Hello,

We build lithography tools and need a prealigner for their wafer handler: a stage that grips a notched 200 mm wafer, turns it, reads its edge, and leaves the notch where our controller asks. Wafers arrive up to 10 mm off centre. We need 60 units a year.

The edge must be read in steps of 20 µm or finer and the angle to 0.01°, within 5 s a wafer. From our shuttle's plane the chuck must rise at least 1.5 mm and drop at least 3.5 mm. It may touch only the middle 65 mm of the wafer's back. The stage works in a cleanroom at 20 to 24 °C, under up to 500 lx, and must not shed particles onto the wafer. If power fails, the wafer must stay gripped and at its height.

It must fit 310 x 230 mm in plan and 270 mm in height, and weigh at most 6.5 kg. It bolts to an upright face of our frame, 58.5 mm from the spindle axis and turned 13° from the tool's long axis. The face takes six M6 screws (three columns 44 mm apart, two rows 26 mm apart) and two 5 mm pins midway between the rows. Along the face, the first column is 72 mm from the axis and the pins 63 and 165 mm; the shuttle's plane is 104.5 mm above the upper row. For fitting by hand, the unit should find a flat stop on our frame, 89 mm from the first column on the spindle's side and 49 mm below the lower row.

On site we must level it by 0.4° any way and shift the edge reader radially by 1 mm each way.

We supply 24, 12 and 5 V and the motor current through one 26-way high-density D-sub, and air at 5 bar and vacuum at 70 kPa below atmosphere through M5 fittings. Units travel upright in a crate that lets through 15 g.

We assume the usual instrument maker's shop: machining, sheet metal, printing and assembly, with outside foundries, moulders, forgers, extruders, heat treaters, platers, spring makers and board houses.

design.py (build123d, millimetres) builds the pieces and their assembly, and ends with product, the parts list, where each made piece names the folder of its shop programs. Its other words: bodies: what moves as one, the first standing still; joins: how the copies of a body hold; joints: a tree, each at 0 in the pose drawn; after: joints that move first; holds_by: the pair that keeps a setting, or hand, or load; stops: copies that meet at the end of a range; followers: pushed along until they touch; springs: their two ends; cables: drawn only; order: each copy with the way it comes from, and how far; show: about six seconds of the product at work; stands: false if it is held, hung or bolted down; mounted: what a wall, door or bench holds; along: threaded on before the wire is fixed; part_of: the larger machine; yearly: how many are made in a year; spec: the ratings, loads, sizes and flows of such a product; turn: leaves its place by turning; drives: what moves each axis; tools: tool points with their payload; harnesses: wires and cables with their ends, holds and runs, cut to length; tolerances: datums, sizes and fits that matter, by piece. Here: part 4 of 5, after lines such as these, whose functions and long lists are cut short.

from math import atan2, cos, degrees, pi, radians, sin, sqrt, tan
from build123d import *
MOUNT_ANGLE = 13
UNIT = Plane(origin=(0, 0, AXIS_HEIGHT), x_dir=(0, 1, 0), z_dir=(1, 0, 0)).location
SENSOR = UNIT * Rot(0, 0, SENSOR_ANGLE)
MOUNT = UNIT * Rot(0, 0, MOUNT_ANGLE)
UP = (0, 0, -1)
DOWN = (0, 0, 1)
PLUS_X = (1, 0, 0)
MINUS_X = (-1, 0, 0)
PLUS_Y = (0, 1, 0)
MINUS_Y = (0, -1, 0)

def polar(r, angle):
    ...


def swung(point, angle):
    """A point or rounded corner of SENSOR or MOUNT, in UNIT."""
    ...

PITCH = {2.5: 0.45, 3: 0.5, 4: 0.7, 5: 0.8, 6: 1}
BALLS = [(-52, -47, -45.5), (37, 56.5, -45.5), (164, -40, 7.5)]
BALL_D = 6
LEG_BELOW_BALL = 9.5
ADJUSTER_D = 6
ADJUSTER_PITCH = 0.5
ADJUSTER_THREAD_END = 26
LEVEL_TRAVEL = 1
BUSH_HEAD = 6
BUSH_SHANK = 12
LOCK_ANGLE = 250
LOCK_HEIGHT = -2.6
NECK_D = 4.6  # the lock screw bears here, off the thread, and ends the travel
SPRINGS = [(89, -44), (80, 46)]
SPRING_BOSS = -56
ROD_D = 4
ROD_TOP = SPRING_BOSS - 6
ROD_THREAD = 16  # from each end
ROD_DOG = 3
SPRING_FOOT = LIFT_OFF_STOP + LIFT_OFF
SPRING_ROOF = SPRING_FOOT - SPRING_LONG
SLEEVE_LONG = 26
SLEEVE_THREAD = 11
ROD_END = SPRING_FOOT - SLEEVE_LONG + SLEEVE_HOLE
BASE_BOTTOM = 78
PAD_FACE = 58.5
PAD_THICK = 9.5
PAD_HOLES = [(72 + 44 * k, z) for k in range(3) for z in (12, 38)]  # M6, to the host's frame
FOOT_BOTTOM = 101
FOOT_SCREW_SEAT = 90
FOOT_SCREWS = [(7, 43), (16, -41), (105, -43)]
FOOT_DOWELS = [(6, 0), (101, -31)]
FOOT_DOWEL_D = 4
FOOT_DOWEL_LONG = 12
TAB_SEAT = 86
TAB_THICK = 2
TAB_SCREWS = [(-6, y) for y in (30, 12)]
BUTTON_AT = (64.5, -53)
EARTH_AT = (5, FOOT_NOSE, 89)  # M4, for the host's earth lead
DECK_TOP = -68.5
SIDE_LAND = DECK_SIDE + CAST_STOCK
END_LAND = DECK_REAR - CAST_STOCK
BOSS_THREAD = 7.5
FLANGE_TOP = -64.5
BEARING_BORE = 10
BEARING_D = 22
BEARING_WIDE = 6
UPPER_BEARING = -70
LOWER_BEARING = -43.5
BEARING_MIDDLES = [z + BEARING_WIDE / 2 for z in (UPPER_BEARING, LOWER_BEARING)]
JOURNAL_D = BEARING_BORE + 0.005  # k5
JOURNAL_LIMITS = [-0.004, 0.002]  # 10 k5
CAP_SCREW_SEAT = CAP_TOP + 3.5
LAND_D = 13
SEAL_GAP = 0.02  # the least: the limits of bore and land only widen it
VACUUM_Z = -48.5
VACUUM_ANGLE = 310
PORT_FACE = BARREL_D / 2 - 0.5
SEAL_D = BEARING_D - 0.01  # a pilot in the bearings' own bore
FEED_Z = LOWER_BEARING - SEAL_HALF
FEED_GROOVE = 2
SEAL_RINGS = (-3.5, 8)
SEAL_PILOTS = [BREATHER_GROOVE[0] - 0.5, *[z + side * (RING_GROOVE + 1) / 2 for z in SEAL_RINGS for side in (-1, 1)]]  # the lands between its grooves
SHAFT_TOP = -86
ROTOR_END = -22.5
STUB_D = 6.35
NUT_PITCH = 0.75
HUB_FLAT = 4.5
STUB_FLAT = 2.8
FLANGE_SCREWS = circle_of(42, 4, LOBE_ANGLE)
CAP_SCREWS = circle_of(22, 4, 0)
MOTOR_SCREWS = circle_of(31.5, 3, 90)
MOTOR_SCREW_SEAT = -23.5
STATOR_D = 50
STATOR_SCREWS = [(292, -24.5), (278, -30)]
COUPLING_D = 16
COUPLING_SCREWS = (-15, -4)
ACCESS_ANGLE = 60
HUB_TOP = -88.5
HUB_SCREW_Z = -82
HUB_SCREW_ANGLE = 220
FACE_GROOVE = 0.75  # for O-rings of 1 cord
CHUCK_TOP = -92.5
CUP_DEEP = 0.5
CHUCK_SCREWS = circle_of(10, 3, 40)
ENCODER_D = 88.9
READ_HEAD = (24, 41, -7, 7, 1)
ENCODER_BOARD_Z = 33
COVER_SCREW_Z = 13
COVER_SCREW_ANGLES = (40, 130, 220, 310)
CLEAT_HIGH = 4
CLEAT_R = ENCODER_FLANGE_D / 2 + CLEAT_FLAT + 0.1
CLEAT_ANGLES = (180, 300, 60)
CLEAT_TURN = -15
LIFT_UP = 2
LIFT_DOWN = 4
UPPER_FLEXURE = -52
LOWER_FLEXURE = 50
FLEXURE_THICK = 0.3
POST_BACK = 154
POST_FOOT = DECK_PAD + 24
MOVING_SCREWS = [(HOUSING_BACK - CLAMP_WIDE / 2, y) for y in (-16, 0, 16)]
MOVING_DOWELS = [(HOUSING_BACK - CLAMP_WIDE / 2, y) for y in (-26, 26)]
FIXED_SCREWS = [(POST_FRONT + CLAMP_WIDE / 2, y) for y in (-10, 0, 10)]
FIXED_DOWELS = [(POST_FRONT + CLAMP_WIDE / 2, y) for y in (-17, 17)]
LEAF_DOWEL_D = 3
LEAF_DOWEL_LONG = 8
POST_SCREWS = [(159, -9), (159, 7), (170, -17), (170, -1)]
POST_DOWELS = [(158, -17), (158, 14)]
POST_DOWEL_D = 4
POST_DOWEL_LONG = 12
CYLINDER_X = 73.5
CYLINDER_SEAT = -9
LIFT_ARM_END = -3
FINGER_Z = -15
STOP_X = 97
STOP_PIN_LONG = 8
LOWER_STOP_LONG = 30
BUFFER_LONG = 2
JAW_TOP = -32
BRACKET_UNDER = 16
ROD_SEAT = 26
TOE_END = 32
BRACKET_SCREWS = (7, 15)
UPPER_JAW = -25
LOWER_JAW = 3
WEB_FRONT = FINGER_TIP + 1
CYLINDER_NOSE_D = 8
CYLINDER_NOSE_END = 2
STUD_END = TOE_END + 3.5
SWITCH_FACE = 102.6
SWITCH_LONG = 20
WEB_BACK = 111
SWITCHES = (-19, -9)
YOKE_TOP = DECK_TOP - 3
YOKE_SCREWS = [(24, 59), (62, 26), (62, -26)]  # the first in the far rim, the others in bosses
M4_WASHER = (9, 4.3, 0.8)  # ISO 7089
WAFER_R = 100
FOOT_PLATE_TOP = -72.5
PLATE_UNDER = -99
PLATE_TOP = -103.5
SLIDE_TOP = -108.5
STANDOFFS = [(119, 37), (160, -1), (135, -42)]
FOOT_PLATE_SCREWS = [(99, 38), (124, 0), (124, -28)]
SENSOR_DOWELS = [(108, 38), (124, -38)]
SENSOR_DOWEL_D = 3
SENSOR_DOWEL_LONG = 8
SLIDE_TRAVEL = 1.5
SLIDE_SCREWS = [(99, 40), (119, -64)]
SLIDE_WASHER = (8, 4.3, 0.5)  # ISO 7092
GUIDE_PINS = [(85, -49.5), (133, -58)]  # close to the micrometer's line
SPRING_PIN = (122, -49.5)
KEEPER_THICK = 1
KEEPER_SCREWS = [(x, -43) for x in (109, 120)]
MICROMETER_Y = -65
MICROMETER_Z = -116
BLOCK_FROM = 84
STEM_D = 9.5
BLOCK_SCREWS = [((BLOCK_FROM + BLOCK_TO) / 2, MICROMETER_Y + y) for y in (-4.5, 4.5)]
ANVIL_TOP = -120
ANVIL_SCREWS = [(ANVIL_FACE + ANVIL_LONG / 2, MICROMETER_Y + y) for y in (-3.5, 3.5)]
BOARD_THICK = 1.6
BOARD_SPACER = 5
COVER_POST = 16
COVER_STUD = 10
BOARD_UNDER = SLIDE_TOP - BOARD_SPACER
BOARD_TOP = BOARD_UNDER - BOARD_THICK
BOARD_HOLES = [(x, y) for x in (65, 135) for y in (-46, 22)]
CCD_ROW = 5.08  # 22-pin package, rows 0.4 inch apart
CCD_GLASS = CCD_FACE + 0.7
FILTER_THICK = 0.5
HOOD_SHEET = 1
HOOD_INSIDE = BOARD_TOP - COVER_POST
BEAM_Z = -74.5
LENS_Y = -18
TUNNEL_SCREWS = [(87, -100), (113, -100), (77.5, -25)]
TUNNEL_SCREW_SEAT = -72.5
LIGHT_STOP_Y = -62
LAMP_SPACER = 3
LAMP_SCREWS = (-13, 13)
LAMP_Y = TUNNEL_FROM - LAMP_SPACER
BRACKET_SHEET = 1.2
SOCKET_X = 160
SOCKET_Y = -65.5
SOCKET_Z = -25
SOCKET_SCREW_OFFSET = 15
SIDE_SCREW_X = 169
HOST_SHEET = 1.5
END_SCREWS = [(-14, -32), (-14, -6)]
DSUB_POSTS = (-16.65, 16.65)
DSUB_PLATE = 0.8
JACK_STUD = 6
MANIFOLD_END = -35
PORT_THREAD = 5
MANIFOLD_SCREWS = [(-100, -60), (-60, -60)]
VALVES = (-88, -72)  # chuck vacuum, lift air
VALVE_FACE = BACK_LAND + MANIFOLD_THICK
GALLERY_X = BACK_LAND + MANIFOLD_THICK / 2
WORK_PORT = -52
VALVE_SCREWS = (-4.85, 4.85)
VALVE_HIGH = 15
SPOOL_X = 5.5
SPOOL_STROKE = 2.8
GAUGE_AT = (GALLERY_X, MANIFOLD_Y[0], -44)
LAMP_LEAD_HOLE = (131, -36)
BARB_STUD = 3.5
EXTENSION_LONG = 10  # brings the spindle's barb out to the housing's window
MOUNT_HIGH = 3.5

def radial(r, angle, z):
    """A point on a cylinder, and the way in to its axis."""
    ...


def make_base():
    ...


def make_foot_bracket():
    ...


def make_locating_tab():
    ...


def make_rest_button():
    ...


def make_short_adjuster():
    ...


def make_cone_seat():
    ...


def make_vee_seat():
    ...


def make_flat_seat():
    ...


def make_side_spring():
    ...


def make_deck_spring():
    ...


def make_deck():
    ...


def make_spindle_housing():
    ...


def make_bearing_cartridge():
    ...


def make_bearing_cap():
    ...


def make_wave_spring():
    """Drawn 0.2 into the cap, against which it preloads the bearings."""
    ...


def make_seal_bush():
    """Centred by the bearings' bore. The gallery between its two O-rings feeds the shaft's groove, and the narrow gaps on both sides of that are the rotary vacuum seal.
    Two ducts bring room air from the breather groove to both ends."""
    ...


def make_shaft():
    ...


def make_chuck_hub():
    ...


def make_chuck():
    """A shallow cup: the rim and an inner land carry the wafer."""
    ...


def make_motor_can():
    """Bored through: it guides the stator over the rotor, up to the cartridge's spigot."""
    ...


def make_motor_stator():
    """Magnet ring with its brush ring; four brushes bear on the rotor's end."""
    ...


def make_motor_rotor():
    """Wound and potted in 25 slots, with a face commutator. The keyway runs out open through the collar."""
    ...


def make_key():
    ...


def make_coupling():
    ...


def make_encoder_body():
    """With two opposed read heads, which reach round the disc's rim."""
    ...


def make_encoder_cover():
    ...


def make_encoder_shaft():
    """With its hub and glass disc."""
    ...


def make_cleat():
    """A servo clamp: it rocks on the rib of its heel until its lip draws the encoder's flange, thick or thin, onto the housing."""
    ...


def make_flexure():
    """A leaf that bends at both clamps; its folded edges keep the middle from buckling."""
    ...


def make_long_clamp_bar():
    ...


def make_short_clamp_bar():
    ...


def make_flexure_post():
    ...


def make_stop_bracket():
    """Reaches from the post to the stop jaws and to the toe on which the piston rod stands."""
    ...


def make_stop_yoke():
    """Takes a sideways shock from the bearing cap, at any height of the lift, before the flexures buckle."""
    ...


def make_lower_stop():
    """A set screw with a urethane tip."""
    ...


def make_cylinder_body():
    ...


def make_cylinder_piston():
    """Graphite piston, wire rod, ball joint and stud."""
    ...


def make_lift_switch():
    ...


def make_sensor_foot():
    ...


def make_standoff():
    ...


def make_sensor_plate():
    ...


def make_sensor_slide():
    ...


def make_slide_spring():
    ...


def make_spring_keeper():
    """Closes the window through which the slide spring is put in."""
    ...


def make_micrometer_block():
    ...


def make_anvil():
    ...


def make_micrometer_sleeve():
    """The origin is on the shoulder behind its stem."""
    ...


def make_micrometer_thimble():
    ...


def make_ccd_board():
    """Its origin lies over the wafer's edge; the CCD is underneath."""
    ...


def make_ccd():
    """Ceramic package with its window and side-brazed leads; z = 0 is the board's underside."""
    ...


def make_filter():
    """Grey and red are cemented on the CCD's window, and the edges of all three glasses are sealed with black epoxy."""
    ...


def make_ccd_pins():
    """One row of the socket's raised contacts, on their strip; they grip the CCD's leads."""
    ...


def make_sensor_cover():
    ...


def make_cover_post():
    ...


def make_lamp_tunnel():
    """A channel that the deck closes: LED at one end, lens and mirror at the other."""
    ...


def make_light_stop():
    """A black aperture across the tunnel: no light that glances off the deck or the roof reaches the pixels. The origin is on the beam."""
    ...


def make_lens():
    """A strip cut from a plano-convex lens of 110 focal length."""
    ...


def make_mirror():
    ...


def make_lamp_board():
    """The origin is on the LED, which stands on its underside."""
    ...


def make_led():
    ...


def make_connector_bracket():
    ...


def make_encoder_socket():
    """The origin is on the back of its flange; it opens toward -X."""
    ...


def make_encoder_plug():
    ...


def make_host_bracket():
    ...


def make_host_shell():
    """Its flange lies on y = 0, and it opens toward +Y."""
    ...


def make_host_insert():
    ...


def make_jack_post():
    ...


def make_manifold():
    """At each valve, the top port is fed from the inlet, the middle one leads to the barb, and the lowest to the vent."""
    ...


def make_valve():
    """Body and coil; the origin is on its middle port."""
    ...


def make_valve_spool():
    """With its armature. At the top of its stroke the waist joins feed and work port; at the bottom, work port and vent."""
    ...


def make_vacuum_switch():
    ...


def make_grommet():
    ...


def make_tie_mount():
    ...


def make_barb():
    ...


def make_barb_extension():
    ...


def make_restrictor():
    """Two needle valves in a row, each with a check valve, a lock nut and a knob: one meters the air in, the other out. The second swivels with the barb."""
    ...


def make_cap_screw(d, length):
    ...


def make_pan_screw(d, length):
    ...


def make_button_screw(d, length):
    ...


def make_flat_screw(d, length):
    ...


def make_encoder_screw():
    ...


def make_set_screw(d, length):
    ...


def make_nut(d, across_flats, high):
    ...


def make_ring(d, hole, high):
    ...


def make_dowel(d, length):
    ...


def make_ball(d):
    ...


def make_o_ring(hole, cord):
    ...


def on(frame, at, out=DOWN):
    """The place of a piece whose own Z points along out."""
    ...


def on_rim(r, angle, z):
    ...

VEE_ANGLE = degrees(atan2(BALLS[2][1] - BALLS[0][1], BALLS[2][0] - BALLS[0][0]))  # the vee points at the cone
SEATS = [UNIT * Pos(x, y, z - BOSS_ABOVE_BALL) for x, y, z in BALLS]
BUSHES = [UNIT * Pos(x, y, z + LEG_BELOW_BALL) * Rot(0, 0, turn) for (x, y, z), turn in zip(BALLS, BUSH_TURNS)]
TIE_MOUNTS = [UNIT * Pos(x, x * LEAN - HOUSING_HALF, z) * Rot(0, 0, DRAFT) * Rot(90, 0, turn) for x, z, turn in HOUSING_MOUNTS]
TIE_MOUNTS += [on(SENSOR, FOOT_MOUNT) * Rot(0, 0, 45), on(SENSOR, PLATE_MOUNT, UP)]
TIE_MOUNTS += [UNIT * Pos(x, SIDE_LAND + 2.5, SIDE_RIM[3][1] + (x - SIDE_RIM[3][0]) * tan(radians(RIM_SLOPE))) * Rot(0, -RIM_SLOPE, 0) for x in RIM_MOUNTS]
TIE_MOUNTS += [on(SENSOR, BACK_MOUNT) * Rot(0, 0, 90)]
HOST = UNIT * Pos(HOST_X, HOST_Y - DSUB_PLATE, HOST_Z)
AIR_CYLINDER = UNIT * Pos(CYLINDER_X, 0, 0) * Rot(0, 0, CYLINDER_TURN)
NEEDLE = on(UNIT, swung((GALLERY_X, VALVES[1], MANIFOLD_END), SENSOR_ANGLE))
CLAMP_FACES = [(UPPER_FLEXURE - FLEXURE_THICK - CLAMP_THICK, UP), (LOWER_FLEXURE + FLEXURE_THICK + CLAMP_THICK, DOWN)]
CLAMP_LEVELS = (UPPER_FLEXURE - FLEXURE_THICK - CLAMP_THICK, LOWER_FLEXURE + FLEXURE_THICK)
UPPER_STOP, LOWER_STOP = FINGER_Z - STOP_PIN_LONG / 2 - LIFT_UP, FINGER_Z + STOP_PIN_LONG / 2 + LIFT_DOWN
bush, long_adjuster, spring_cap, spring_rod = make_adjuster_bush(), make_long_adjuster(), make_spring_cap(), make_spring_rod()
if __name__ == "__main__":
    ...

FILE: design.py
    flexure, long_bar, short_bar, cleat, switch = make_flexure(), make_long_clamp_bar(), make_short_clamp_bar(), make_cleat(), make_lift_switch()
    standoff, cover_post, barb, ccd_pins = make_standoff(), make_cover_post(), make_barb(), make_ccd_pins()
    inner_ring, outer_ring = make_ring(13.8, BEARING_BORE, BEARING_WIDE), make_ring(BEARING_D, 14.4, BEARING_WIDE)
    m3x10, m3x16, m3x20, m4x10, m4x20, m4x30, m5x20 = (make_cap_screw(*size) for size in ((3, 10), (3, 16), (3, 20), (4, 10), (4, 20), (4, 30), (5, 20)))
    pan_m25x10, pan_m3x6, pan_m3x8 = make_pan_screw(2.5, 10), make_pan_screw(3, 6), make_pan_screw(3, 8)
    flat_m3x8, flat_m3x10, flat_m4x12 = (make_flat_screw(*size) for size in ((3, 8), (3, 10), (4, 12)))
    button_m3x10, cross_m3x6, nut_m3, valve, jack_post = make_button_screw(3, 10), make_encoder_screw(), make_nut(3, 5.5, 2.4), make_valve(), make_jack_post()
    set_m3x4, set_m5x16, thin_m4, thin_m5, thin_m8 = make_set_screw(3, 4), make_set_screw(5, 16), make_nut(4, 7, 2), make_nut(5, 8, 2.5), make_nut(8, 13, 4)
    assembly = Compound(children=[
        UNIT * make_base(),  # Base-1
        MOUNT * make_foot_bracket(),  # Foot bracket-1
        *[on(MOUNT, (*p, BASE_BOTTOM - FOOT_DOWEL_D)) * make_dowel(FOOT_DOWEL_D, FOOT_DOWEL_LONG) for p in FOOT_DOWELS],  # Foot dowel
        *[on(MOUNT, (*p, FOOT_SCREW_SEAT)) * m5x20 for p in FOOT_SCREWS],  # Foot screw
        MOUNT * make_locating_tab(),  # Locating tab-1
        *[on(MOUNT, (*p, TAB_SEAT + TAB_THICK)) * pan_m3x8 for p in TAB_SCREWS],  # Tab screw
        on(MOUNT, (*BUTTON_AT, FOOT_BOTTOM)) * make_rest_button(),  # Rest button-1
        on(MOUNT, EARTH_AT, MINUS_Y) * make_ring(*M4_WASHER),  # Earth washer-1
        on(MOUNT, EARTH_AT, MINUS_Y) * Pos(0, 0, M4_WASHER[2]) * make_pan_screw(4, 8),  # Earth screw-1
        *[place * bush for place in BUSHES],  # Adjuster bush
        *[on(place, (*polar(NECK_D / 2 + 4, LOCK_ANGLE), LOCK_HEIGHT), (*polar(1, LOCK_ANGLE), 0)) * set_m3x4 for place in BUSHES],  # Lock screw
        *[UNIT * Pos(ball) * long_adjuster for ball in BALLS[:2]],  # Long adjuster
        UNIT * Pos(BALLS[2]) * make_short_adjuster(),  # Short adjuster-1
        *[UNIT * Pos(ball) * make_ball(BALL_D) for ball in BALLS],  # Ball
        on(UNIT, (*SPRINGS[0], SPRING_ROOF)) * make_side_spring(),  # Side spring-1
        on(UNIT, (*SPRINGS[1], SPRING_ROOF)) * make_deck_spring(),  # Deck spring-1

        UNIT * make_deck(),  # Deck-1
        SEATS[0] * Rot(0, 0, VEE_ANGLE) * make_vee_seat(),  # Vee seat-1
        SEATS[1] * make_flat_seat(),  # Flat seat-1
        SEATS[2] * make_cone_seat(),  # Cone seat-1
        *[on(UNIT, (*p, 0)) * spring_rod for p in SPRINGS],  # Spring rod
        *[on(UNIT, (*p, SPRING_BOSS)) * make_nut(4, 7, 3.2) for p in SPRINGS],  # Rod nut
        *[on(UNIT, (*p, SPRING_FOOT)) * spring_cap for p in SPRINGS],  # Spring cap

        UNIT * make_spindle_housing(),  # Spindle housing-1
        UNIT * make_bearing_cartridge(),  # Bearing cartridge-1
        *[on(UNIT, (*p, FLANGE_TOP), UP) * button_m3x10 for p in FLANGE_SCREWS],  # Flange screw
        UNIT * make_bearing_cap(),  # Bearing cap-1
        *[on(UNIT, (*p, CAP_SCREW_SEAT), UP) * m3x10 for p in CAP_SCREWS],  # Cap screw
        *[on(UNIT, (0, 0, z)) * outer_ring for z in (UPPER_BEARING, LOWER_BEARING)],  # Bearing outer ring
        *[on(UNIT, (0, 0, z)) * inner_ring for z in (UPPER_BEARING, LOWER_BEARING)],  # Bearing inner ring
        on(UNIT, (0, 0, UPPER_BEARING), UP) * make_wave_spring(),  # Wave spring-1
        on(UNIT, (0, 0, FEED_Z)) * make_seal_bush(),  # Seal bush-1
        *[on(UNIT, (0, 0, FEED_Z + z)) * make_o_ring(19, 1.5) for z in SEAL_RINGS],  # Bush O-ring
        on_rim(PORT_FACE, VACUUM_ANGLE, VACUUM_Z) * make_barb_extension(),  # Barb extension-1
        on_rim(PORT_FACE + EXTENSION_LONG, VACUUM_ANGLE, VACUUM_Z) * barb,  # Barb-1
        UNIT * make_shaft(),  # Shaft-1
        UNIT * make_key(),  # Key-1
        UNIT * make_motor_rotor(),  # Motor rotor-1
        on(UNIT, (0, 0, ROTOR_END)) * thin_m8,  # Rotor nut-1

        UNIT * make_motor_can(),  # Motor can-1
        UNIT * make_motor_stator(),  # Motor stator-1
        *[on_rim(STATOR_D / 2 - 0.02 + 16, angle, z) * set_m5x16 for angle, z in STATOR_SCREWS],  # Stator screw
        *[on(UNIT, (*p, MOTOR_SCREW_SEAT)) * m3x20 for p in MOTOR_SCREWS],  # Motor screw
        UNIT * make_coupling(),  # Coupling-1
        *[on_rim(STUB_FLAT + 4, ACCESS_ANGLE, z) * set_m3x4 for z in COUPLING_SCREWS],  # Coupling screw
        UNIT * make_encoder_body(),  # Encoder body-1
        UNIT * make_encoder_cover(),  # Encoder cover-1
        UNIT * make_encoder_shaft(),  # Encoder shaft-1
        on(UNIT, (0, 0, ENCODER_BOARD_Z)) * make_ring(2 * READ_HEAD[1], READ_HEAD[0], BOARD_THICK),  # Encoder board-1
        *[on_rim(ENCODER_D / 2, angle, COVER_SCREW_Z) * cross_m3x6 for angle in COVER_SCREW_ANGLES],  # Encoder screw
        *[UNIT * Rot(0, 0, angle) * Pos(CLEAT_R, 0, 0) * Rot(0, 0, CLEAT_TURN) * cleat for angle in CLEAT_ANGLES],  # Cleat
        *[on(UNIT, (*polar(CLEAT_R, angle), CLEAT_HIGH)) * pan_m25x10 for angle in CLEAT_ANGLES],  # Cleat screw
        UNIT * make_chuck_hub(),  # Chuck hub-1
        on_rim(HUB_FLAT + 10, HUB_SCREW_ANGLE, HUB_SCREW_Z) * make_set_screw(4, 10),  # Hub screw-1
        on(UNIT, (0, 0, SHAFT_TOP - FACE_GROOVE / 2)) * make_o_ring(5, 1),  # Shaft O-ring-1
        on(UNIT, (0, 0, HUB_TOP - FACE_GROOVE / 2)) * make_o_ring(28, 1),  # Chuck O-ring-1
        UNIT * make_chuck(),  # Chuck-1
        *[on(UNIT, (*p, CHUCK_TOP + CUP_DEEP), UP) * flat_m3x8 for p in CHUCK_SCREWS],  # Chuck screw

        *[on(UNIT, (0, 0, z)) * flexure for z in (UPPER_FLEXURE - FLEXURE_THICK, LOWER_FLEXURE)],  # Flexure
        *[on(UNIT, (*p, z), out) * Pos(0, 0, -LEAF_DOWEL_LONG - 1) * make_dowel(LEAF_DOWEL_D, LEAF_DOWEL_LONG) for row in (MOVING_DOWELS, FIXED_DOWELS) for z, out in CLAMP_FACES for p in row],  # Flexure dowel
        *[on(UNIT, (*MOVING_SCREWS[1], z)) * long_bar for z in CLAMP_LEVELS],  # Long clamp bar
        *[on(UNIT, (*FIXED_SCREWS[1], z)) * short_bar for z in CLAMP_LEVELS],  # Short clamp bar
        *[on(UNIT, (*p, z), out) * m3x10 for z, out in CLAMP_FACES for p in MOVING_SCREWS],  # Long bar screw
        *[on(UNIT, (*p, z), out) * m3x10 for z, out in CLAMP_FACES for p in FIXED_SCREWS],  # Short bar screw
        UNIT * make_flexure_post(),  # Flexure post-1
        *[on(UNIT, (*p, DECK_TOP + 1.5)) * make_dowel(POST_DOWEL_D, POST_DOWEL_LONG) for p in POST_DOWELS],  # Post dowel
        *[on(UNIT, (*p, POST_FOOT)) * m4x30 for p in POST_SCREWS],  # Post screw
        UNIT * make_stop_bracket(),  # Stop bracket-1
        *[on(UNIT, (POST_BACK, 0, z), PLUS_X) * m4x20 for z in BRACKET_SCREWS],  # Bracket screw
        on(UNIT, (STOP_X, 0, FINGER_Z - STOP_PIN_LONG / 2)) * make_dowel(5, STOP_PIN_LONG),  # Stop pin-1
        on(UNIT, (STOP_X, 0, UPPER_STOP - 16), UP) * make_set_screw(4, 16),  # Upper stop-1
        on(UNIT, (STOP_X, 0, LOWER_STOP + BUFFER_LONG + LOWER_STOP_LONG)) * make_lower_stop(),  # Lower stop-1
        *[on(UNIT, (STOP_X, 0, z), out) * thin_m4 for z, out in ((JAW_TOP, UP), (BRACKET_UNDER, DOWN))],  # Stop nut
        AIR_CYLINDER * make_cylinder_body(),  # Cylinder body-1
        on(UNIT, (CYLINDER_X, 0, 0)) * make_cylinder_piston(),  # Cylinder piston-1
        on(UNIT, (CYLINDER_X, 0, LIFT_ARM_END)) * thin_m8,  # Cylinder nut-1
        on(UNIT, (CYLINDER_X, 0, TOE_END)) * nut_m3,  # Piston nut-1
        *[on(UNIT, (SWITCH_FACE, 0, z), PLUS_X) * switch for z in SWITCHES],  # Lift switch
        *[on(UNIT, (WEB_BACK, 0, z), PLUS_X) * Rot(0, 0, 30) * thin_m5 for z in SWITCHES],  # Switch nut
        UNIT * make_stop_yoke(),  # Stop yoke-1
        *[on(UNIT, (*p, YOKE_TOP), UP) * make_ring(*M4_WASHER) for p in YOKE_SCREWS],  # Yoke washer
        *[on(UNIT, (*p, YOKE_TOP - M4_WASHER[2]), UP) * make_button_screw(4, 10) for p in YOKE_SCREWS],  # Yoke screw

        SENSOR * make_sensor_foot(),  # Sensor foot-1
        *[on(SENSOR, (*p, FOOT_PLATE_TOP)) * make_dowel(SENSOR_DOWEL_D, SENSOR_DOWEL_LONG) for p in SENSOR_DOWELS],  # Sensor dowel
        *[on(SENSOR, (*p, FOOT_PLATE_TOP), UP) * m4x10 for p in FOOT_PLATE_SCREWS],  # Sensor foot screw
        *[on(SENSOR, (*p, PLATE_UNDER)) * standoff for p in STANDOFFS],  # Standoff
        *[on(SENSOR, (*p, z), out) * flat_m4x12 for z, out in ((DECK_TOP, DOWN), (PLATE_TOP, UP)) for p in STANDOFFS],  # Standoff screw
        SENSOR * make_sensor_plate(),  # Sensor plate-1
        *[on(SENSOR, (*p, PLATE_UNDER - 0.3), UP) * make_dowel(4, 8) for p in GUIDE_PINS + [SPRING_PIN]],  # Guide pin
        SENSOR * make_sensor_slide(),  # Sensor slide-1
        on(SENSOR, (SPRING_PIN[0] - 2, SPRING_PIN[1], PLATE_TOP - 2), MINUS_X) * make_slide_spring(),  # Slide spring-1
        SENSOR * make_spring_keeper(),  # Spring keeper-1
        *[on(SENSOR, (*p, SLIDE_TOP - KEEPER_THICK), UP) * make_pan_screw(3, 5) for p in KEEPER_SCREWS],  # Keeper screw
        *[on(SENSOR, (*p, SLIDE_TOP), UP) * make_ring(*SLIDE_WASHER) for p in SLIDE_SCREWS],  # Slide washer
        *[on(SENSOR, (*p, SLIDE_TOP - SLIDE_WASHER[2]), UP) * m4x10 for p in SLIDE_SCREWS],  # Slide screw
        SENSOR * make_micrometer_block(),  # Micrometer block-1
        *[on(SENSOR, (*p, PLATE_UNDER)) * flat_m3x10 for p in BLOCK_SCREWS],  # Block screw
        on(SENSOR, (BLOCK_FROM, MICROMETER_Y, MICROMETER_Z), PLUS_X) * make_micrometer_sleeve(),  # Micrometer sleeve-1
        on(SENSOR, (BLOCK_FROM, MICROMETER_Y, MICROMETER_Z), PLUS_X) * make_micrometer_thimble(),  # Micrometer thimble-1
        on(SENSOR, (BLOCK_SCREWS[0][0], MICROMETER_Y, MICROMETER_Z - STEM_D / 2 + 0.01 - 4), UP) * set_m3x4,  # Stem screw-1
        SENSOR * make_anvil(),  # Anvil-1
        *[on(SENSOR, (*p, ANVIL_TOP), UP) * m3x16 for p in ANVIL_SCREWS],  # Anvil screw
        *[on(SENSOR, (*p, BOARD_UNDER)) * make_ring(6, 3.2, BOARD_SPACER) for p in BOARD_HOLES],  # Board spacer
        on(SENSOR, (WAFER_R, 0, BOARD_UNDER), UP) * make_ccd_board(),  # CCD board-1
        on(SENSOR, (WAFER_R, 0, BOARD_UNDER)) * make_ccd(),  # CCD-1
        on(SENSOR, (WAFER_R, 0, BOARD_UNDER + CCD_GLASS)) * make_filter(),  # Grey filter-1
        on(SENSOR, (WAFER_R, 0, BOARD_UNDER + CCD_GLASS + FILTER_THICK)) * make_filter(),  # Red filter-1
        *[on(SENSOR, (WAFER_R, side * CCD_ROW, BOARD_UNDER)) * ccd_pins for side in (1, -1)],  # CCD socket strip
        *[on(SENSOR, (*p, BOARD_TOP), UP) * cover_post for p in BOARD_HOLES],  # Cover post
        SENSOR * make_sensor_cover(),  # Sensor cover-1
        *[on(SENSOR, (*p, HOOD_INSIDE - HOOD_SHEET), UP) * pan_m3x6 for p in BOARD_HOLES],  # Cover screw

        SENSOR * make_lamp_tunnel(),  # Lamp tunnel-1
        *[on(SENSOR, (*p, TUNNEL_SCREW_SEAT), UP) * m3x10 for p in TUNNEL_SCREWS],  # Tunnel screw
        SENSOR * Pos(WAFER_R, LIGHT_STOP_Y, BEAM_Z) * Rot(-90, 0, 0) * make_light_stop(),  # Light stop-1
        on(SENSOR, (WAFER_R, LENS_Y, BEAM_Z)) * make_lens(),  # Lens-1
        on(SENSOR, (WAFER_R, 0, BEAM_Z)) * make_mirror(),  # Mirror-1
        SENSOR * Pos(WAFER_R, LAMP_Y, BEAM_Z) * Rot(90, 0, 0) * make_lamp_board(),  # Lamp board-1
        on(SENSOR, (WAFER_R, LAMP_Y, BEAM_Z), PLUS_Y) * make_led(),  # LED-1
        *[on(SENSOR, (WAFER_R + x, LAMP_Y, BEAM_Z), PLUS_Y) * make_ring(5, 2.7, LAMP_SPACER) for x in LAMP_SCREWS],  # Lamp spacer
        *[on(SENSOR, (WAFER_R + x, LAMP_Y - BOARD_THICK, BEAM_Z), MINUS_Y) * pan_m25x10 for x in LAMP_SCREWS],  # Lamp screw

        UNIT * make_connector_bracket(),  # Connector bracket-1
        *[on(UNIT, (SIDE_SCREW_X, SIDE_LAND - BRACKET_SHEET, SOCKET_Z + side * SOCKET_SCREW_OFFSET), MINUS_Y) * pan_m3x6 for side in (1, -1)],  # Side screw
        on(UNIT, (SOCKET_X, SOCKET_Y, SOCKET_Z)) * make_encoder_socket(),  # Encoder socket-1
        on(UNIT, (SOCKET_X, SOCKET_Y, SOCKET_Z)) * make_encoder_plug(),  # Encoder plug-1
        *[on(UNIT, (SOCKET_X + BRACKET_SHEET, SOCKET_Y, SOCKET_Z + side * SOCKET_SCREW_OFFSET), PLUS_X) * pan_m3x8 for side in (1, -1)],  # Socket screw
        UNIT * make_host_bracket(),  # Host bracket-1
        *[on(UNIT, (END_LAND + HOST_SHEET, *p), PLUS_X) * make_button_screw(3, 6) for p in END_SCREWS],  # End screw
        HOST * make_host_shell(),  # Host shell-1
        HOST * make_host_insert(),  # Host insert-1
        *[on(HOST, (0, DSUB_PLATE + HOST_SHEET, z), PLUS_Y) * Rot(0, 0, 30) * jack_post for z in DSUB_POSTS],  # Jack post
        *[on(HOST, (0, 0, z), MINUS_Y) * Rot(0, 0, 30) * nut_m3 for z in DSUB_POSTS],  # Jack nut

        SENSOR * make_manifold(),  # Manifold-1
        *[on(SENSOR, (VALVE_FACE, *p), PLUS_X) * m3x20 for p in MANIFOLD_SCREWS],  # Manifold screw
        on(SENSOR, (VALVE_FACE, VALVES[0], WORK_PORT)) * valve,  # Vacuum valve-1
        on(SENSOR, (VALVE_FACE, VALVES[1], WORK_PORT)) * valve,  # Lift valve-1
        on(SENSOR, (VALVE_FACE + SPOOL_X, VALVES[0], WORK_PORT)) * make_valve_spool(),  # Vacuum spool-1
        on(SENSOR, (VALVE_FACE + SPOOL_X, VALVES[1], WORK_PORT + SPOOL_STROKE)) * make_valve_spool(),  # Lift spool-1
        *[on(SENSOR, (VALVE_FACE + VALVE_HIGH, y + side, WORK_PORT), PLUS_X) * m3x20 for y in VALVES for side in VALVE_SCREWS],  # Valve screw
        on(SENSOR, (GALLERY_X, VALVES[0], MANIFOLD_END)) * barb,  # Barb-2
        NEEDLE * make_restrictor(),  # Restrictor-1
        on(SENSOR, GAUGE_AT, MINUS_Y) * make_vacuum_switch(),  # Vacuum switch-1
        on(UNIT, (*LAMP_LEAD_HOLE, DECK_TOP)) * make_grommet(),  # Grommet-1
        *[place * make_tie_mount() for place in TIE_MOUNTS],  # Tie mount
    ])


# ---------------------------------------------------------------- product
def spot(x, y, z, frame=UNIT):
    """A point of a frame, in the product's coordinates."""
    return [round(v, 3) for v in (frame * Pos(x, y, z)).position]


def way(direction, frame=UNIT):
    return [round(v, 5) for v in (frame * Pos(direction)).position - frame.position]


def outward(angle):
    return (*polar(1, angle), 0)


def copies(name, last, first=1):
    return [f"{name}-{k}" for k in range(first, last + 1)]


def put(names, direction=None, travel=30, frame=UNIT):
    step = {"put": [names] if isinstance(names, str) else names}
    return {**step, "from": way(direction, frame), "travel": travel} if direction else step


def made(material, finish, *names, **more):
    return {name: {"folder": name.lower().replace(" ", "_"), "material": material, "finish": finish, **more} for name in names}


def bought(what, *names, finish="stainless steel", **more):
    return {name: {"bought": what, "finish": finish, **more} for name in names}


def thrust(d, bar):
    """Newtons on a round face."""
    return round(pi / 4 * d ** 2 * bar / 10)


def thread(male, d, pitch, start, end):
    return {"male": male, "d": d, "pitch": pitch, "from": list(start), "to": list(end)}


def limits(d, size, *heights, **more):
    """The band of a round face about the piece's axis, at each of these heights."""
    return [{"at": [0, 0, z], "d": round(d, 3), "size": size, **more} for z in heights]


def end(copy, by, at, out, row=None, frame=UNIT, **more):
    return {"on": copy, "by": by, "at": spot(*at, frame), "out": way(out, frame), **({"row": way(row, frame)} if row else {}), **more}


def inline(by, at, along, frame=UNIT):
    """A splice or the end of a jacket, in a run on the deck."""
    return {"by": by, "at": spot(*at, frame), "along": way(along, frame), "body": "deck"}


def tie(number, bundle, aside=0):
    """A cable tie round a bundle of that diameter, on a tie mount."""
    place = TIE_MOUNTS[number - 1]
    return {"tie": f"Tie mount-{number}", "at": spot(0, aside, MOUNT_HIGH + bundle / 2 + 0.1, place), "along": way(PLUS_X, place)}


ADJUSTERS = [("vee adjuster", "Long adjuster-1", "Lock screw-1"), ("flat adjuster", "Long adjuster-2", "Lock screw-2"), ("cone adjuster", "Short adjuster-1", "Lock screw-3")]
HOLD_DOWNS = ["Side spring-1", "Deck spring-1"]
SOLENOIDS = [("vacuum", "Vacuum valve-1", "Vacuum spool-1", DOWN), ("lift", "Lift valve-1", "Lift spool-1", UP)]
LEVEL_TURN = 360 * LEVEL_TRAVEL / ADJUSTER_PITCH
ENCODER_WIRES = [("+5V", "red", 0.2), ("0V", "black", 0.2), ("A", "yellow", 0.02), ("/A", "brown", 0.02), ("B", "green", 0.02), ("/B", "orange", 0.02), ("Z", "blue", 0.02), ("/Z", "white", 0.02)]
MOTOR_WIRES, SCREEN_WIRE = [("M+", "red", 1.5), ("M-", "black", 1.5)], ("SCREEN", "grey", 0)
CCD_WIRES = [("+12V", 0.06), ("GND", 0.06), ("CLK", 0.01), ("ROG", 0.01), ("VIDEO", 0.01)]

# In service the spindle stands upright.
# Lift: 34 N at 5 bar, and 28 N behind the needle, against 20 N of weight and, at the upper stop, 3 N of the flexures. The piston leaks 0.25 l/min.
#   Each needle is set for 20 mm/s in its own direction; the carriage then lands on the urethane tip with 12 N more than its weight.
# Flexures: 0.7 N/mm each, and 310 MPa at the lower stop. The lower one is pushed lengthwise with 17 N and buckles at 540 N.
#   With 0.01 of play and 0.03 between set-ups, their dowels hold the spindle within 0.8 mrad of lean and 0.2 sideways.
# Side stop: alone, the flexures buckle at 11 g sideways. The bearing cap meets the yoke within 0.11, and at 20 g the hinges have 450 MPa of 965; the yoke's screws slip at 48 g.
# Mount: the springs, 112 and 46 N, put 34, 39 and 85 N on vee, flat and cone, however tight the caps are; with the weight, the flat has 2.5 GPa of 4.2.
#   The seats take cleanroom grease; upright, the deck reseats itself up to a friction of 0.37, and on its side it stays seated up to twice its weight.
# Cleats: 0.3 N m on each screw puts 210 N on its lip, for any flange within 0.13 of its size; the three hold the encoder against 4 N m.
# Chuck: 60 N of grip and 0.16 N m of friction, against 0.02 N m to speed a wafer up in 0.2 s. With a wafer on, the host limits the motor to 1.5 A, 0.12 N m.
# Edge sensor: 28 long in steps of 0.014, at 43200 angles a turn. A line of 1.04 ms is full at 3.8 lx of white light, or about 1.3 of red. Behind the filters the lamp gives 0.6 to 1.6 lx.
#   The red filter passes 65% of the lamp and 6% of white: a room of 500 lx puts 75 lx on it at most, and 0.15 lx on the pixels, 4% of full.
# Sensor slide: the micrometer pushes it with 18 N at a friction of 0.6.
AIR_BAR, MOST_BAR, VACUUM_BAR = 5, 7, -0.7

CAST, BAR, SHEET, STAINLESS = "aluminium A356", "aluminium 6061-T6", "aluminium 5052-H32", "stainless steel 303"
BRASS, PEEK, SPRING_STRIP, SPRING_STEEL, SEAT_STEEL = "brass C360", "PEEK", "stainless spring steel 301", "stainless steel 304", "stainless steel 440C"
GOLD = "#b99d7c chromate"
MOTOR = "frameless DC torque motor 50 x 17, 24 V 1.5 A, 0.12 N m rated, 0.39 N m peak"
ENCODER = "incremental optical encoder size 35, 10800 lines, 5 V 1 W"
CYLINDER = "air cylinder, matched graphite piston in glass, bore 9.3, stroke 12, 7 bar"
MICROMETER = "micrometer head 6.5 mm, pitch 0.5, stem 9.5"
HOST_SOCKET = "HD D-sub 26 socket with crimp contacts, 3 A"
VACUUM_VALVE = "3/2 solenoid valve 15 mm with its gasket, normally open, for vacuum, 24 V 1 W"
LIFT_VALVE = "3/2 latching solenoid valve 15 mm with its gasket, 7 bar, 24 V 1 W"
CONNECTOR = "rectangular crimp connector pair, 12 ways, 3 A"

product = {
    "name": "Wafer prealigner stage",
    "yearly": 60,
    "part_of": "lithography tool's wafer handler",
    "stands": False,
    "mounted": ["Base-1"],
    "pieces": {
        **made(CAST, "#aaa396 chromate", "Base", threads=[thread(False, 6, PITCH[6], *[(*swung((x, y), MOUNT_ANGLE), z) for y in (PAD_FACE, PAD_FACE - PAD_THICK + 1)]) for x, z in PAD_HOLES]),
        **made(CAST, "#a9aaa6 chromate", "Deck", threads=[thread(False, 4, PITCH[4], (*p, SPRING_BOSS), (*p, SPRING_BOSS - BOSS_THREAD)) for p in SPRINGS]),
        **made(CAST, "#a8967c chromate", "Spindle housing"),
        **made(BAR, "#a59d96 chromate", "Foot bracket", "Flexure post", "Stop yoke"),
        **made(BAR, "#8f8e86 chromate", "Stop bracket", threads=[*[thread(False, 4, PITCH[4], (STOP_X, 0, a), (STOP_X, 0, b)) for a, b in ((JAW_TOP, UPPER_JAW), (BRACKET_UNDER, LOWER_JAW))],
                                                              *[thread(False, 5, 0.5, (WEB_BACK, 0, z), (WEB_FRONT, 0, z)) for z in SWITCHES]]),
        **made(BAR, "aluminium", "Bearing cartridge", "Bearing cap", "Motor can", "Long clamp bar", "Short clamp bar", "Sensor foot", "Standoff"),  # under a clear chromate
        **made(BAR, "#c6c7c8 anodised", "Sensor plate"),
        **made(BAR, "#b4b2aa anodised", "Anvil"),
        **made(BAR, GOLD, "Sensor slide", "Micrometer block", "Manifold"),
        **made(BAR, GOLD, "Lamp tunnel", inside="black paint"),
        **made(SHEET, GOLD, "Sensor cover", "Locating tab", "Connector bracket", "Host bracket", "Spring keeper"),
        **made(SHEET, "#25252a anodised", "Light stop"),
        **made(BAR, "#25252a anodised", "Chuck"),
        **made(BRASS, "brass", "Adjuster bush", threads=[thread(False, ADJUSTER_D, ADJUSTER_PITCH, (0, 0, -BUSH_HEAD), (0, 0, BUSH_SHANK))]),
        **made(BRASS, "brass", "Rest button"),
        **made(BRASS, "brass", "Spring cap", threads=[thread(False, ROD_D, PITCH[ROD_D], (0, 0, -SLEEVE_LONG), (0, 0, SLEEVE_THREAD - SLEEVE_LONG))]),
        **made(PEEK, "#b8a78c plastic", "Seal bush"),
        **made(STAINLESS, "stainless steel", "Long adjuster", "Short adjuster", threads=[thread(True, ADJUSTER_D, ADJUSTER_PITCH, (0, 0, 3), (0, 0, ADJUSTER_THREAD_END))]),
        **made(STAINLESS, "stainless steel", "Spring rod", threads=[thread(True, ROD_D, PITCH[ROD_D], (0, 0, a), (0, 0, b)) for a, b in ((ROD_TOP, ROD_TOP + ROD_THREAD), (ROD_END - ROD_THREAD, ROD_END - ROD_DOG))]),
        **made(STAINLESS, "stainless steel", "Shaft", "Chuck hub", "Cleat"),
        **made(SEAT_STEEL, "stainless steel", "Cone seat", "Vee seat", "Flat seat"),
        **made(SPRING_STRIP, "stainless steel", "Flexure", flexible=True),
        **made(SPRING_STEEL, "stainless steel", "Slide spring", "Side spring", "Deck spring"),
        **made("FR4", "#0f5a3a plastic", "CCD board", "Lamp board"),
        **bought(MOTOR, "Motor stator", finish="blackened steel", grams=105),
        **bought(MOTOR, "Motor rotor", finish="copper", grams=70),
        **bought(ENCODER, "Encoder body", finish="#c9a568 chromate", grams=290, threads=[thread(False, 3, PITCH[3], radial(ENCODER_D / 2 - 2, a, COVER_SCREW_Z)[0], radial(ENCODER_D / 2 - 8, a, COVER_SCREW_Z)[0]) for a in COVER_SCREW_ANGLES]),
        **bought(ENCODER, "Encoder cover", finish="#26262b paint", grams=70),
        **bought(ENCODER, "Encoder shaft", grams=50),
        **bought(ENCODER, "Encoder board", finish="#0f5a3a plastic", grams=18),
        **bought("bellows coupling 16 x 17, bores 6.35", "Coupling", grams=9, threads=[thread(False, 3, PITCH[3], radial(COUPLING_D / 2, ACCESS_ANGLE, z)[0], radial(STUB_D / 2, ACCESS_ANGLE, z)[0]) for z in COUPLING_SCREWS]),
        **bought(CYLINDER, "Cylinder body", grams=22, threads=[thread(True, CYLINDER_NOSE_D, NUT_PITCH, (0, 0, CYLINDER_SEAT), (0, 0, CYLINDER_NOSE_END))]),
        **bought(CYLINDER, "Cylinder piston", grams=5, threads=[thread(True, 3, PITCH[3], (0, 0, ROD_SEAT), (0, 0, STUD_END))]),
        **bought("inductive proximity switch M5 x 0.5 x 20, range 1 on all metals, 24 V 10 mA", "Lift switch", grams=3, threads=[thread(True, 5, 0.5, (0, 0, 0), (0, 0, SWITCH_LONG))]),
        **bought(MICROMETER, "Micrometer sleeve", finish="#c4c5c8 chrome", grams=18, threads=[thread(False, 5, 0.5, (0, 0, -28), (0, 0, -16))]),
        **bought(MICROMETER, "Micrometer thimble", finish="#c4c5c8 chrome", grams=18, threads=[thread(True, 5, 0.5, (0, 0, -31), (0, 0, -10))]),
        **bought("wave spring for a 22 bearing, free height 2.4, 25 N", "Wave spring", material=SPRING_STRIP, grams=0.3, flexible=True),
        **bought("linear CCD, 2048 pixels of 14 um, 22-pin ceramic, 5 V", "CCD", finish="#3a3038 plastic", grams=5),
        **bought("raised turned-pin socket strip, 2.54 pitch, 10 high", "CCD socket strip", finish="copper", grams=1),
        **bought("plano-convex strip lens 30 x 10, focal length 110", "Lens", finish="clear", material="glass", grams=3),
        **bought("right-angle prism mirror 10 x 10 x 30", "Mirror", finish="chrome", material="glass", grams=4),
        **bought("neutral density filter 34 x 7 x 0.5, passes 3%", "Grey filter", finish="#3a3038 plastic", material="glass", grams=0.3),
        **bought("band-pass filter 34 x 7 x 0.5, 650 nm, 20 nm wide, blocked to 1100 nm", "Red filter", finish="#4a2c30 plastic", material="glass", grams=0.3),
        **bought("red point-source LED 5 mm, 650 nm, 1500 mcd at 20 mA", "LED", finish="red plastic", grams=0.3),
        **bought(CONNECTOR, "Encoder socket", finish="black plastic", grams=8, threads=[thread(False, 3, PITCH[3], (0, 0, s * SOCKET_SCREW_OFFSET), (-7, 0, s * SOCKET_SCREW_OFFSET)) for s in (1, -1)]),
        **bought(CONNECTOR, "Encoder plug", finish="black plastic", grams=4),
        **bought(HOST_SOCKET, "Host shell", finish="zinc steel", grams=4),
        **bought(HOST_SOCKET, "Host insert", finish="#2c62a8 plastic", material="PBT-GF30", grams=6),
        **bought("D-sub jack post M3", "Jack post", grams=0.8, threads=[thread(True, 3, PITCH[3], (0, 0, 0), (0, 0, -JACK_STUD))]),
        **bought(VACUUM_VALVE, "Vacuum valve", finish="black plastic", grams=31),
        **bought(VACUUM_VALVE, "Vacuum spool", grams=4),
        **bought(LIFT_VALVE, "Lift valve", finish="black plastic", grams=31),
        **bought(LIFT_VALVE, "Lift spool", grams=4),
        **bought("vacuum switch M5 with thread sealant, set to -50 kPa, 24 V 10 mA", "Vacuum switch", grams=6, threads=[thread(True, 5, PITCH[5], (0, 0, 0), (0, 0, 1.5 - PORT_THREAD))]),
        **bought("dual speed controller M3, two needles with check valves, 0 to 5 l/min, with thread sealant and a barb for 2 mm bore", "Restrictor", finish="brass", grams=6, threads=[thread(True, 3, PITCH[3], (0, 0, 0), (0, 0, -BARB_STUD))]),
        **bought("hose barb M3 for 2 mm bore, with thread sealant", "Barb", grams=0.5, threads=[thread(True, 3, PITCH[3], (0, 0, 0), (0, 0, -BARB_STUD))]),
        **bought("extension fitting M3 x 10, with thread sealant", "Barb extension", grams=1.5,
                 threads=[thread(True, 3, PITCH[3], (0, 0, 0), (0, 0, -BARB_STUD)), thread(False, 3, PITCH[3], (0, 0, EXTENSION_LONG), (0, 0, EXTENSION_LONG - PORT_THREAD))]),
        **bought("hexagon spacer M3 x 16, male and female, stud 10", "Cover post", grams=3, threads=[thread(True, 3, PITCH[3], (0, 0, 0), (0, 0, -COVER_STUD)), thread(False, 3, PITCH[3], (0, 0, COVER_POST), (0, 0, COVER_POST - 7))]),
        **bought("nylon spacer 6 x 3.2 x 5", "Board spacer", finish="black plastic", material="PA6", grams=0.2),
        **bought("nylon spacer 5 x 2.7 x 3", "Lamp spacer", finish="black plastic", material="PA6", grams=0.1),
        **bought("bonded cable tie mount 9 x 9", "Tie mount", finish="#ddd8c6 plastic", material="PA6", grams=0.15),
        **bought("grommet for a 10 hole in a 4 wall, bore 7.5", "Grommet", finish="black rubber", material="rubber EPDM", grams=0.5),
        **bought("BALL 6", "Ball"),
        **bought("BEARING 6900", "Bearing outer ring", "Bearing inner ring"),  # with lip seals and cleanroom grease
        **bought("ORING 19x1.5", "Bush O-ring", finish="black rubber", material="rubber FKM"),
        **bought("ORING 5x1", "Shaft O-ring", finish="black rubber", material="rubber FKM"),
        **bought("ORING 28x1", "Chuck O-ring", finish="black rubber", material="rubber FKM"),
        **bought("parallel key DIN 6885 A 3 x 3 x 10", "Key", grams=0.7),
        **bought("ISO2338 5x8", "Stop pin"),
        **bought("ISO2338 4x8", "Guide pin"),
        **bought("ISO2338 4x12", "Foot dowel", "Post dowel"),
        **bought("ISO2338 3x8", "Sensor dowel", "Flexure dowel"),
        **bought("ISO7380 M3x6", "End screw"),
        **bought("ISO7380 M3x10", "Flange screw"),
        **bought("ISO7380 M4x10", "Yoke screw"),
        **bought("ISO4762 M3x10", "Cap screw", "Long bar screw", "Short bar screw", "Tunnel screw"),
        **bought("ISO4762 M3x16", "Anvil screw"),
        **bought("ISO4762 M3x20", "Motor screw", "Manifold screw", "Valve screw"),
        **bought("ISO7045 M4x8", "Earth screw"),
        **bought("ISO4762 M4x10", "Sensor foot screw", "Slide screw"),
        **bought("ISO4762 M4x20", "Bracket screw"),
        **bought("ISO4762 M4x30", "Post screw"),
        **bought("ISO4762 M5x20", "Foot screw"),
        **bought("ISO7045 M2.5x10", "Cleat screw", "Lamp screw"),
        **bought("ISO7045 M3x5", "Keeper screw"),
        **bought("ISO7045 M3x6", "Cover screw", "Side screw"),
        **bought("ISO7045 M3x8", "Tab screw", "Socket screw"),
        **bought("countersunk cross-head screw ISO 7046 M3x6", "Encoder screw", grams=0.4, threads=[thread(True, 3, PITCH[3], (0, 0, -1.9), (0, 0, -6))]),
        **bought("ISO10642 M3x8", "Chuck screw"),
        **bought("ISO10642 M3x10", "Block screw"),
        **bought("ISO10642 M4x12", "Standoff screw"),
        **bought("ISO4026 M3x4", "Lock screw", "Coupling screw", "Stem screw"),
        **bought("ISO4026 M4x10", "Hub screw"),
        **bought("ISO4026 M4x16", "Upper stop"),
        **bought("stop screw M4 x 30 with a urethane tip, 90 Shore A", "Lower stop", grams=2.5, threads=[thread(True, 4, PITCH[4], (0, 0, 0), (0, 0, -LOWER_STOP_LONG))]),
        **bought("ISO4026 M5x16", "Stator screw", finish="blackened steel"),
        **bought("ISO4032 M3", "Piston nut", "Jack nut"),
        **bought("ISO4032 M4", "Rod nut"),
        **bought("ISO4035 M4", "Stop nut"),
        **bought("ISO4035 M5x0.5", "Switch nut"),
        **bought("ISO4035 M8x0.75", "Rotor nut", "Cylinder nut"),
        **bought("ISO7089 M4", "Earth washer", "Yoke washer"),
        **bought("small washer ISO 7092 M4", "Slide washer", grams=0.15),
    },
    "tolerances": {
        "Shaft": {"features": [*limits(LAND_D - 2 * SEAL_GAP, "h5", FEED_Z - FEED_GROOVE, FEED_Z + FEED_GROOVE),
                               *limits(JOURNAL_D, JOURNAL_LIMITS, *BEARING_MIDDLES)]},
        "Seal bush": {"features": [*limits(LAND_D, "H6", 0, position=0.018, ra=0.8), *limits(SEAL_D, "js6", *SEAL_PILOTS)]},
        "Bearing cartridge": {"features": limits(BEARING_D, "H6", *BEARING_MIDDLES, FEED_Z, position=0.02, ra=0.8)},
    },
    "bodies": {
        "base": ["Base-1"],
        "vee adjuster": ["Long adjuster-1", "Ball-1"],
        "flat adjuster": ["Long adjuster-2", "Ball-2"],
        "cone adjuster": ["Short adjuster-1"],
        "pivot ball": ["Ball-3"],  # captive between cup and cone: it needs 4.4 of lift to get out, and the caps allow 3.8 at most there

        "deck": ["Deck-1", "Cone seat-1", "Flat seat-1", "Vee seat-1", *copies("Spring rod", 2), *copies("Rod nut", 2), *copies("Spring cap", 2),
                 "Flexure post-1", *copies("Post dowel", 2), *copies("Post screw", 4), *copies("Flexure", 2), *copies("Flexure dowel", 8, 5),
                 *copies("Short clamp bar", 2), *copies("Short bar screw", 6), "Stop bracket-1", *copies("Bracket screw", 2), "Upper stop-1", "Lower stop-1", *copies("Stop nut", 2),
                 "Stop yoke-1", *copies("Yoke washer", 3), *copies("Yoke screw", 3),
                 "Cylinder piston-1", "Piston nut-1", *copies("Lift switch", 2), *copies("Switch nut", 2), "Sensor foot-1", *copies("Sensor dowel", 2), *copies("Sensor foot screw", 3), *copies("Standoff", 3),
                 *copies("Standoff screw", 6), "Sensor plate-1", *copies("Guide pin", 3), "Slide spring-1", *copies("Slide washer", 2), *copies("Slide screw", 2), "Micrometer block-1", *copies("Block screw", 2),
                 "Micrometer sleeve-1", "Stem screw-1", "Lamp tunnel-1", *copies("Tunnel screw", 3), "Light stop-1", "Lens-1", "Mirror-1", "Lamp board-1", "LED-1", *copies("Lamp spacer", 2),
                 *copies("Lamp screw", 2), "Connector bracket-1", *copies("Side screw", 2), "Encoder socket-1", "Encoder plug-1", *copies("Socket screw", 2), "Host bracket-1",
                 *copies("End screw", 2), "Host shell-1", "Host insert-1", *copies("Jack post", 2), *copies("Jack nut", 2), "Manifold-1", *copies("Manifold screw", 2),
                 "Vacuum valve-1", "Lift valve-1", *copies("Valve screw", 4), "Vacuum switch-1", "Barb-2", "Restrictor-1", "Grommet-1", *copies("Tie mount", 7, 3)],
        "carriage": ["Spindle housing-1", "Bearing cartridge-1", *copies("Flange screw", 4), "Bearing cap-1", *copies("Cap screw", 4), *copies("Bearing outer ring", 2), "Wave spring-1",
                     "Seal bush-1", *copies("Bush O-ring", 2), "Barb extension-1", "Barb-1", "Motor can-1", "Motor stator-1", *copies("Stator screw", 2), *copies("Motor screw", 3), "Encoder body-1",
                     "Encoder cover-1", "Encoder board-1", *copies("Encoder screw", 4), *copies("Cleat", 3), *copies("Cleat screw", 3), *copies("Long clamp bar", 2), *copies("Long bar screw", 6),
                     *copies("Flexure dowel", 4), "Stop pin-1", "Cylinder body-1", "Cylinder nut-1", *copies("Tie mount", 2)],
        "spindle": ["Shaft-1", *copies("Bearing inner ring", 2), "Key-1", "Motor rotor-1", "Rotor nut-1", "Coupling-1", *copies("Coupling screw", 2), "Encoder shaft-1", "Chuck hub-1",
                    "Hub screw-1", "Shaft O-ring-1", "Chuck O-ring-1", "Chuck-1", *copies("Chuck screw", 3)],
        "sensor": ["Sensor slide-1", "Anvil-1", *copies("Anvil screw", 2), *copies("Board spacer", 4), "CCD board-1", "CCD-1", "Grey filter-1", *copies("CCD socket strip", 2), *copies("Cover post", 4),
                   "Sensor cover-1", *copies("Cover screw", 4), "Red filter-1", "Spring keeper-1", *copies("Keeper screw", 2)],
        "thimble": ["Micrometer thimble-1"],
        "vacuum spool": ["Vacuum spool-1"],
        "lift spool": ["Lift spool-1"],
    },
    "joins": [
        *[[f"{seat} seat-1", "Deck-1", "glue"] for seat in ("Cone", "Flat", "Vee")],
        *[[bush, "Base-1", "glue"] for bush in copies("Adjuster bush", 3)],
        *[[ball, screw, "glue"] for ball, screw in zip(copies("Ball", 2), copies("Long adjuster", 2))],
        *[[pin, "Spindle housing-1", "press"] for pin in copies("Flexure dowel", 4)],
        *[[pin, "Flexure post-1", "press"] for pin in copies("Flexure dowel", 8, 5) + copies("Post dowel", 2)],
        *[[pin, f"{carrier}-1", "press"] for name, count, carrier in (("Guide pin", 3, "Sensor plate"), ("Sensor dowel", 2, "Sensor foot"), ("Foot dowel", 2, "Foot bracket")) for pin in copies(name, count)],
        *[[ring, "Shaft-1", "press"] for ring in copies("Bearing inner ring", 2)],
        ["Rest button-1", "Foot bracket-1", "press"], ["Stop pin-1", "Spindle housing-1", "press"],
        ["Lens-1", "Lamp tunnel-1", "glue"], ["Mirror-1", "Lamp tunnel-1", "glue"], ["Light stop-1", "Lamp tunnel-1", "glue"],
        ["Grey filter-1", "CCD-1", "glue"], ["Red filter-1", "Grey filter-1", "glue"], ["LED-1", "Lamp board-1", "solder"],
        *[join for strip in copies("CCD socket strip", 2) for join in ([strip, "CCD board-1", "solder"], ["CCD-1", strip, "press"])],  # spring contacts grip the CCD, which unplugs
        *[[mount, f"{carrier}-1", "glue"] for mount, carrier in zip(copies("Tie mount", 7), ["Spindle housing"] * 2 + ["Sensor foot", "Sensor plate"] + ["Deck"] * 3)],
    ],
    "joints": [
        *[{"name": name, "type": "screw", "on": "base", "moves": name, "at": spot(x, y, z + LEG_BELOW_BALL), "axis": way(UP), "pitch": ADJUSTER_PITCH,
           "range": [-LEVEL_TURN, LEVEL_TURN], "holds_by": [lock, screw]} for (name, screw, lock), (x, y, z) in zip(ADJUSTERS, BALLS)],
        # The deck has no hinge: level and tilt are the moves that cone, vee and flat leave it on the three balls
        {"name": "level", "type": "turn-slide", "on": "base", "moves": "pivot ball", "at": spot(*BALLS[2]), "axis": way(UP), "about": way(outward(VEE_ANGLE + 90)),
         "range": {"slide": [-LEVEL_TRAVEL, LEVEL_TRAVEL], "turn": [-0.55, 0.55]}},
        {"name": "tilt", "type": "hinge", "on": "pivot ball", "moves": "deck", "at": spot(*BALLS[2]), "axis": way(outward(VEE_ANGLE)), "range": [-1.15, 1.15]},
        {"name": "lift", "type": "slide", "on": "deck", "moves": "carriage", "at": spot(CYLINDER_X, 0, -22), "axis": way(UP), "range": [-LIFT_DOWN, LIFT_UP]},  # the two flexures guide it, on an arc 0.12 off straight
        {"name": "rotation", "type": "hinge", "on": "carriage", "moves": "spindle", "at": spot(0, 0, VACUUM_Z), "axis": way(UP)},
        {"name": "micrometer", "type": "screw", "on": "deck", "moves": "thimble", "at": spot(BLOCK_FROM, MICROMETER_Y, MICROMETER_Z, SENSOR), "axis": way(PLUS_X, SENSOR), "pitch": 0.5,
         "range": [-720 * SLIDE_TRAVEL, 720 * SLIDE_TRAVEL]},
        {"name": "sensor slide", "type": "slide", "on": "deck", "moves": "sensor", "at": spot(*GUIDE_PINS[0], PLATE_TOP, SENSOR), "axis": way(PLUS_X, SENSOR),
         "range": [-SLIDE_TRAVEL, SLIDE_TRAVEL], "holds_by": ["Slide washer-1", "Sensor slide-1"]},  # both slide screws clamp it
        *[{"name": f"{name} valve", "type": "slide", "on": "deck", "moves": f"{name} spool", "at": spot(VALVE_FACE + SPOOL_X, y, WORK_PORT, SENSOR), "axis": way(pull),
           "range": [0, SPOOL_STROKE]} for (name, _, _, pull), y in zip(SOLENOIDS, VALVES)],
    ],
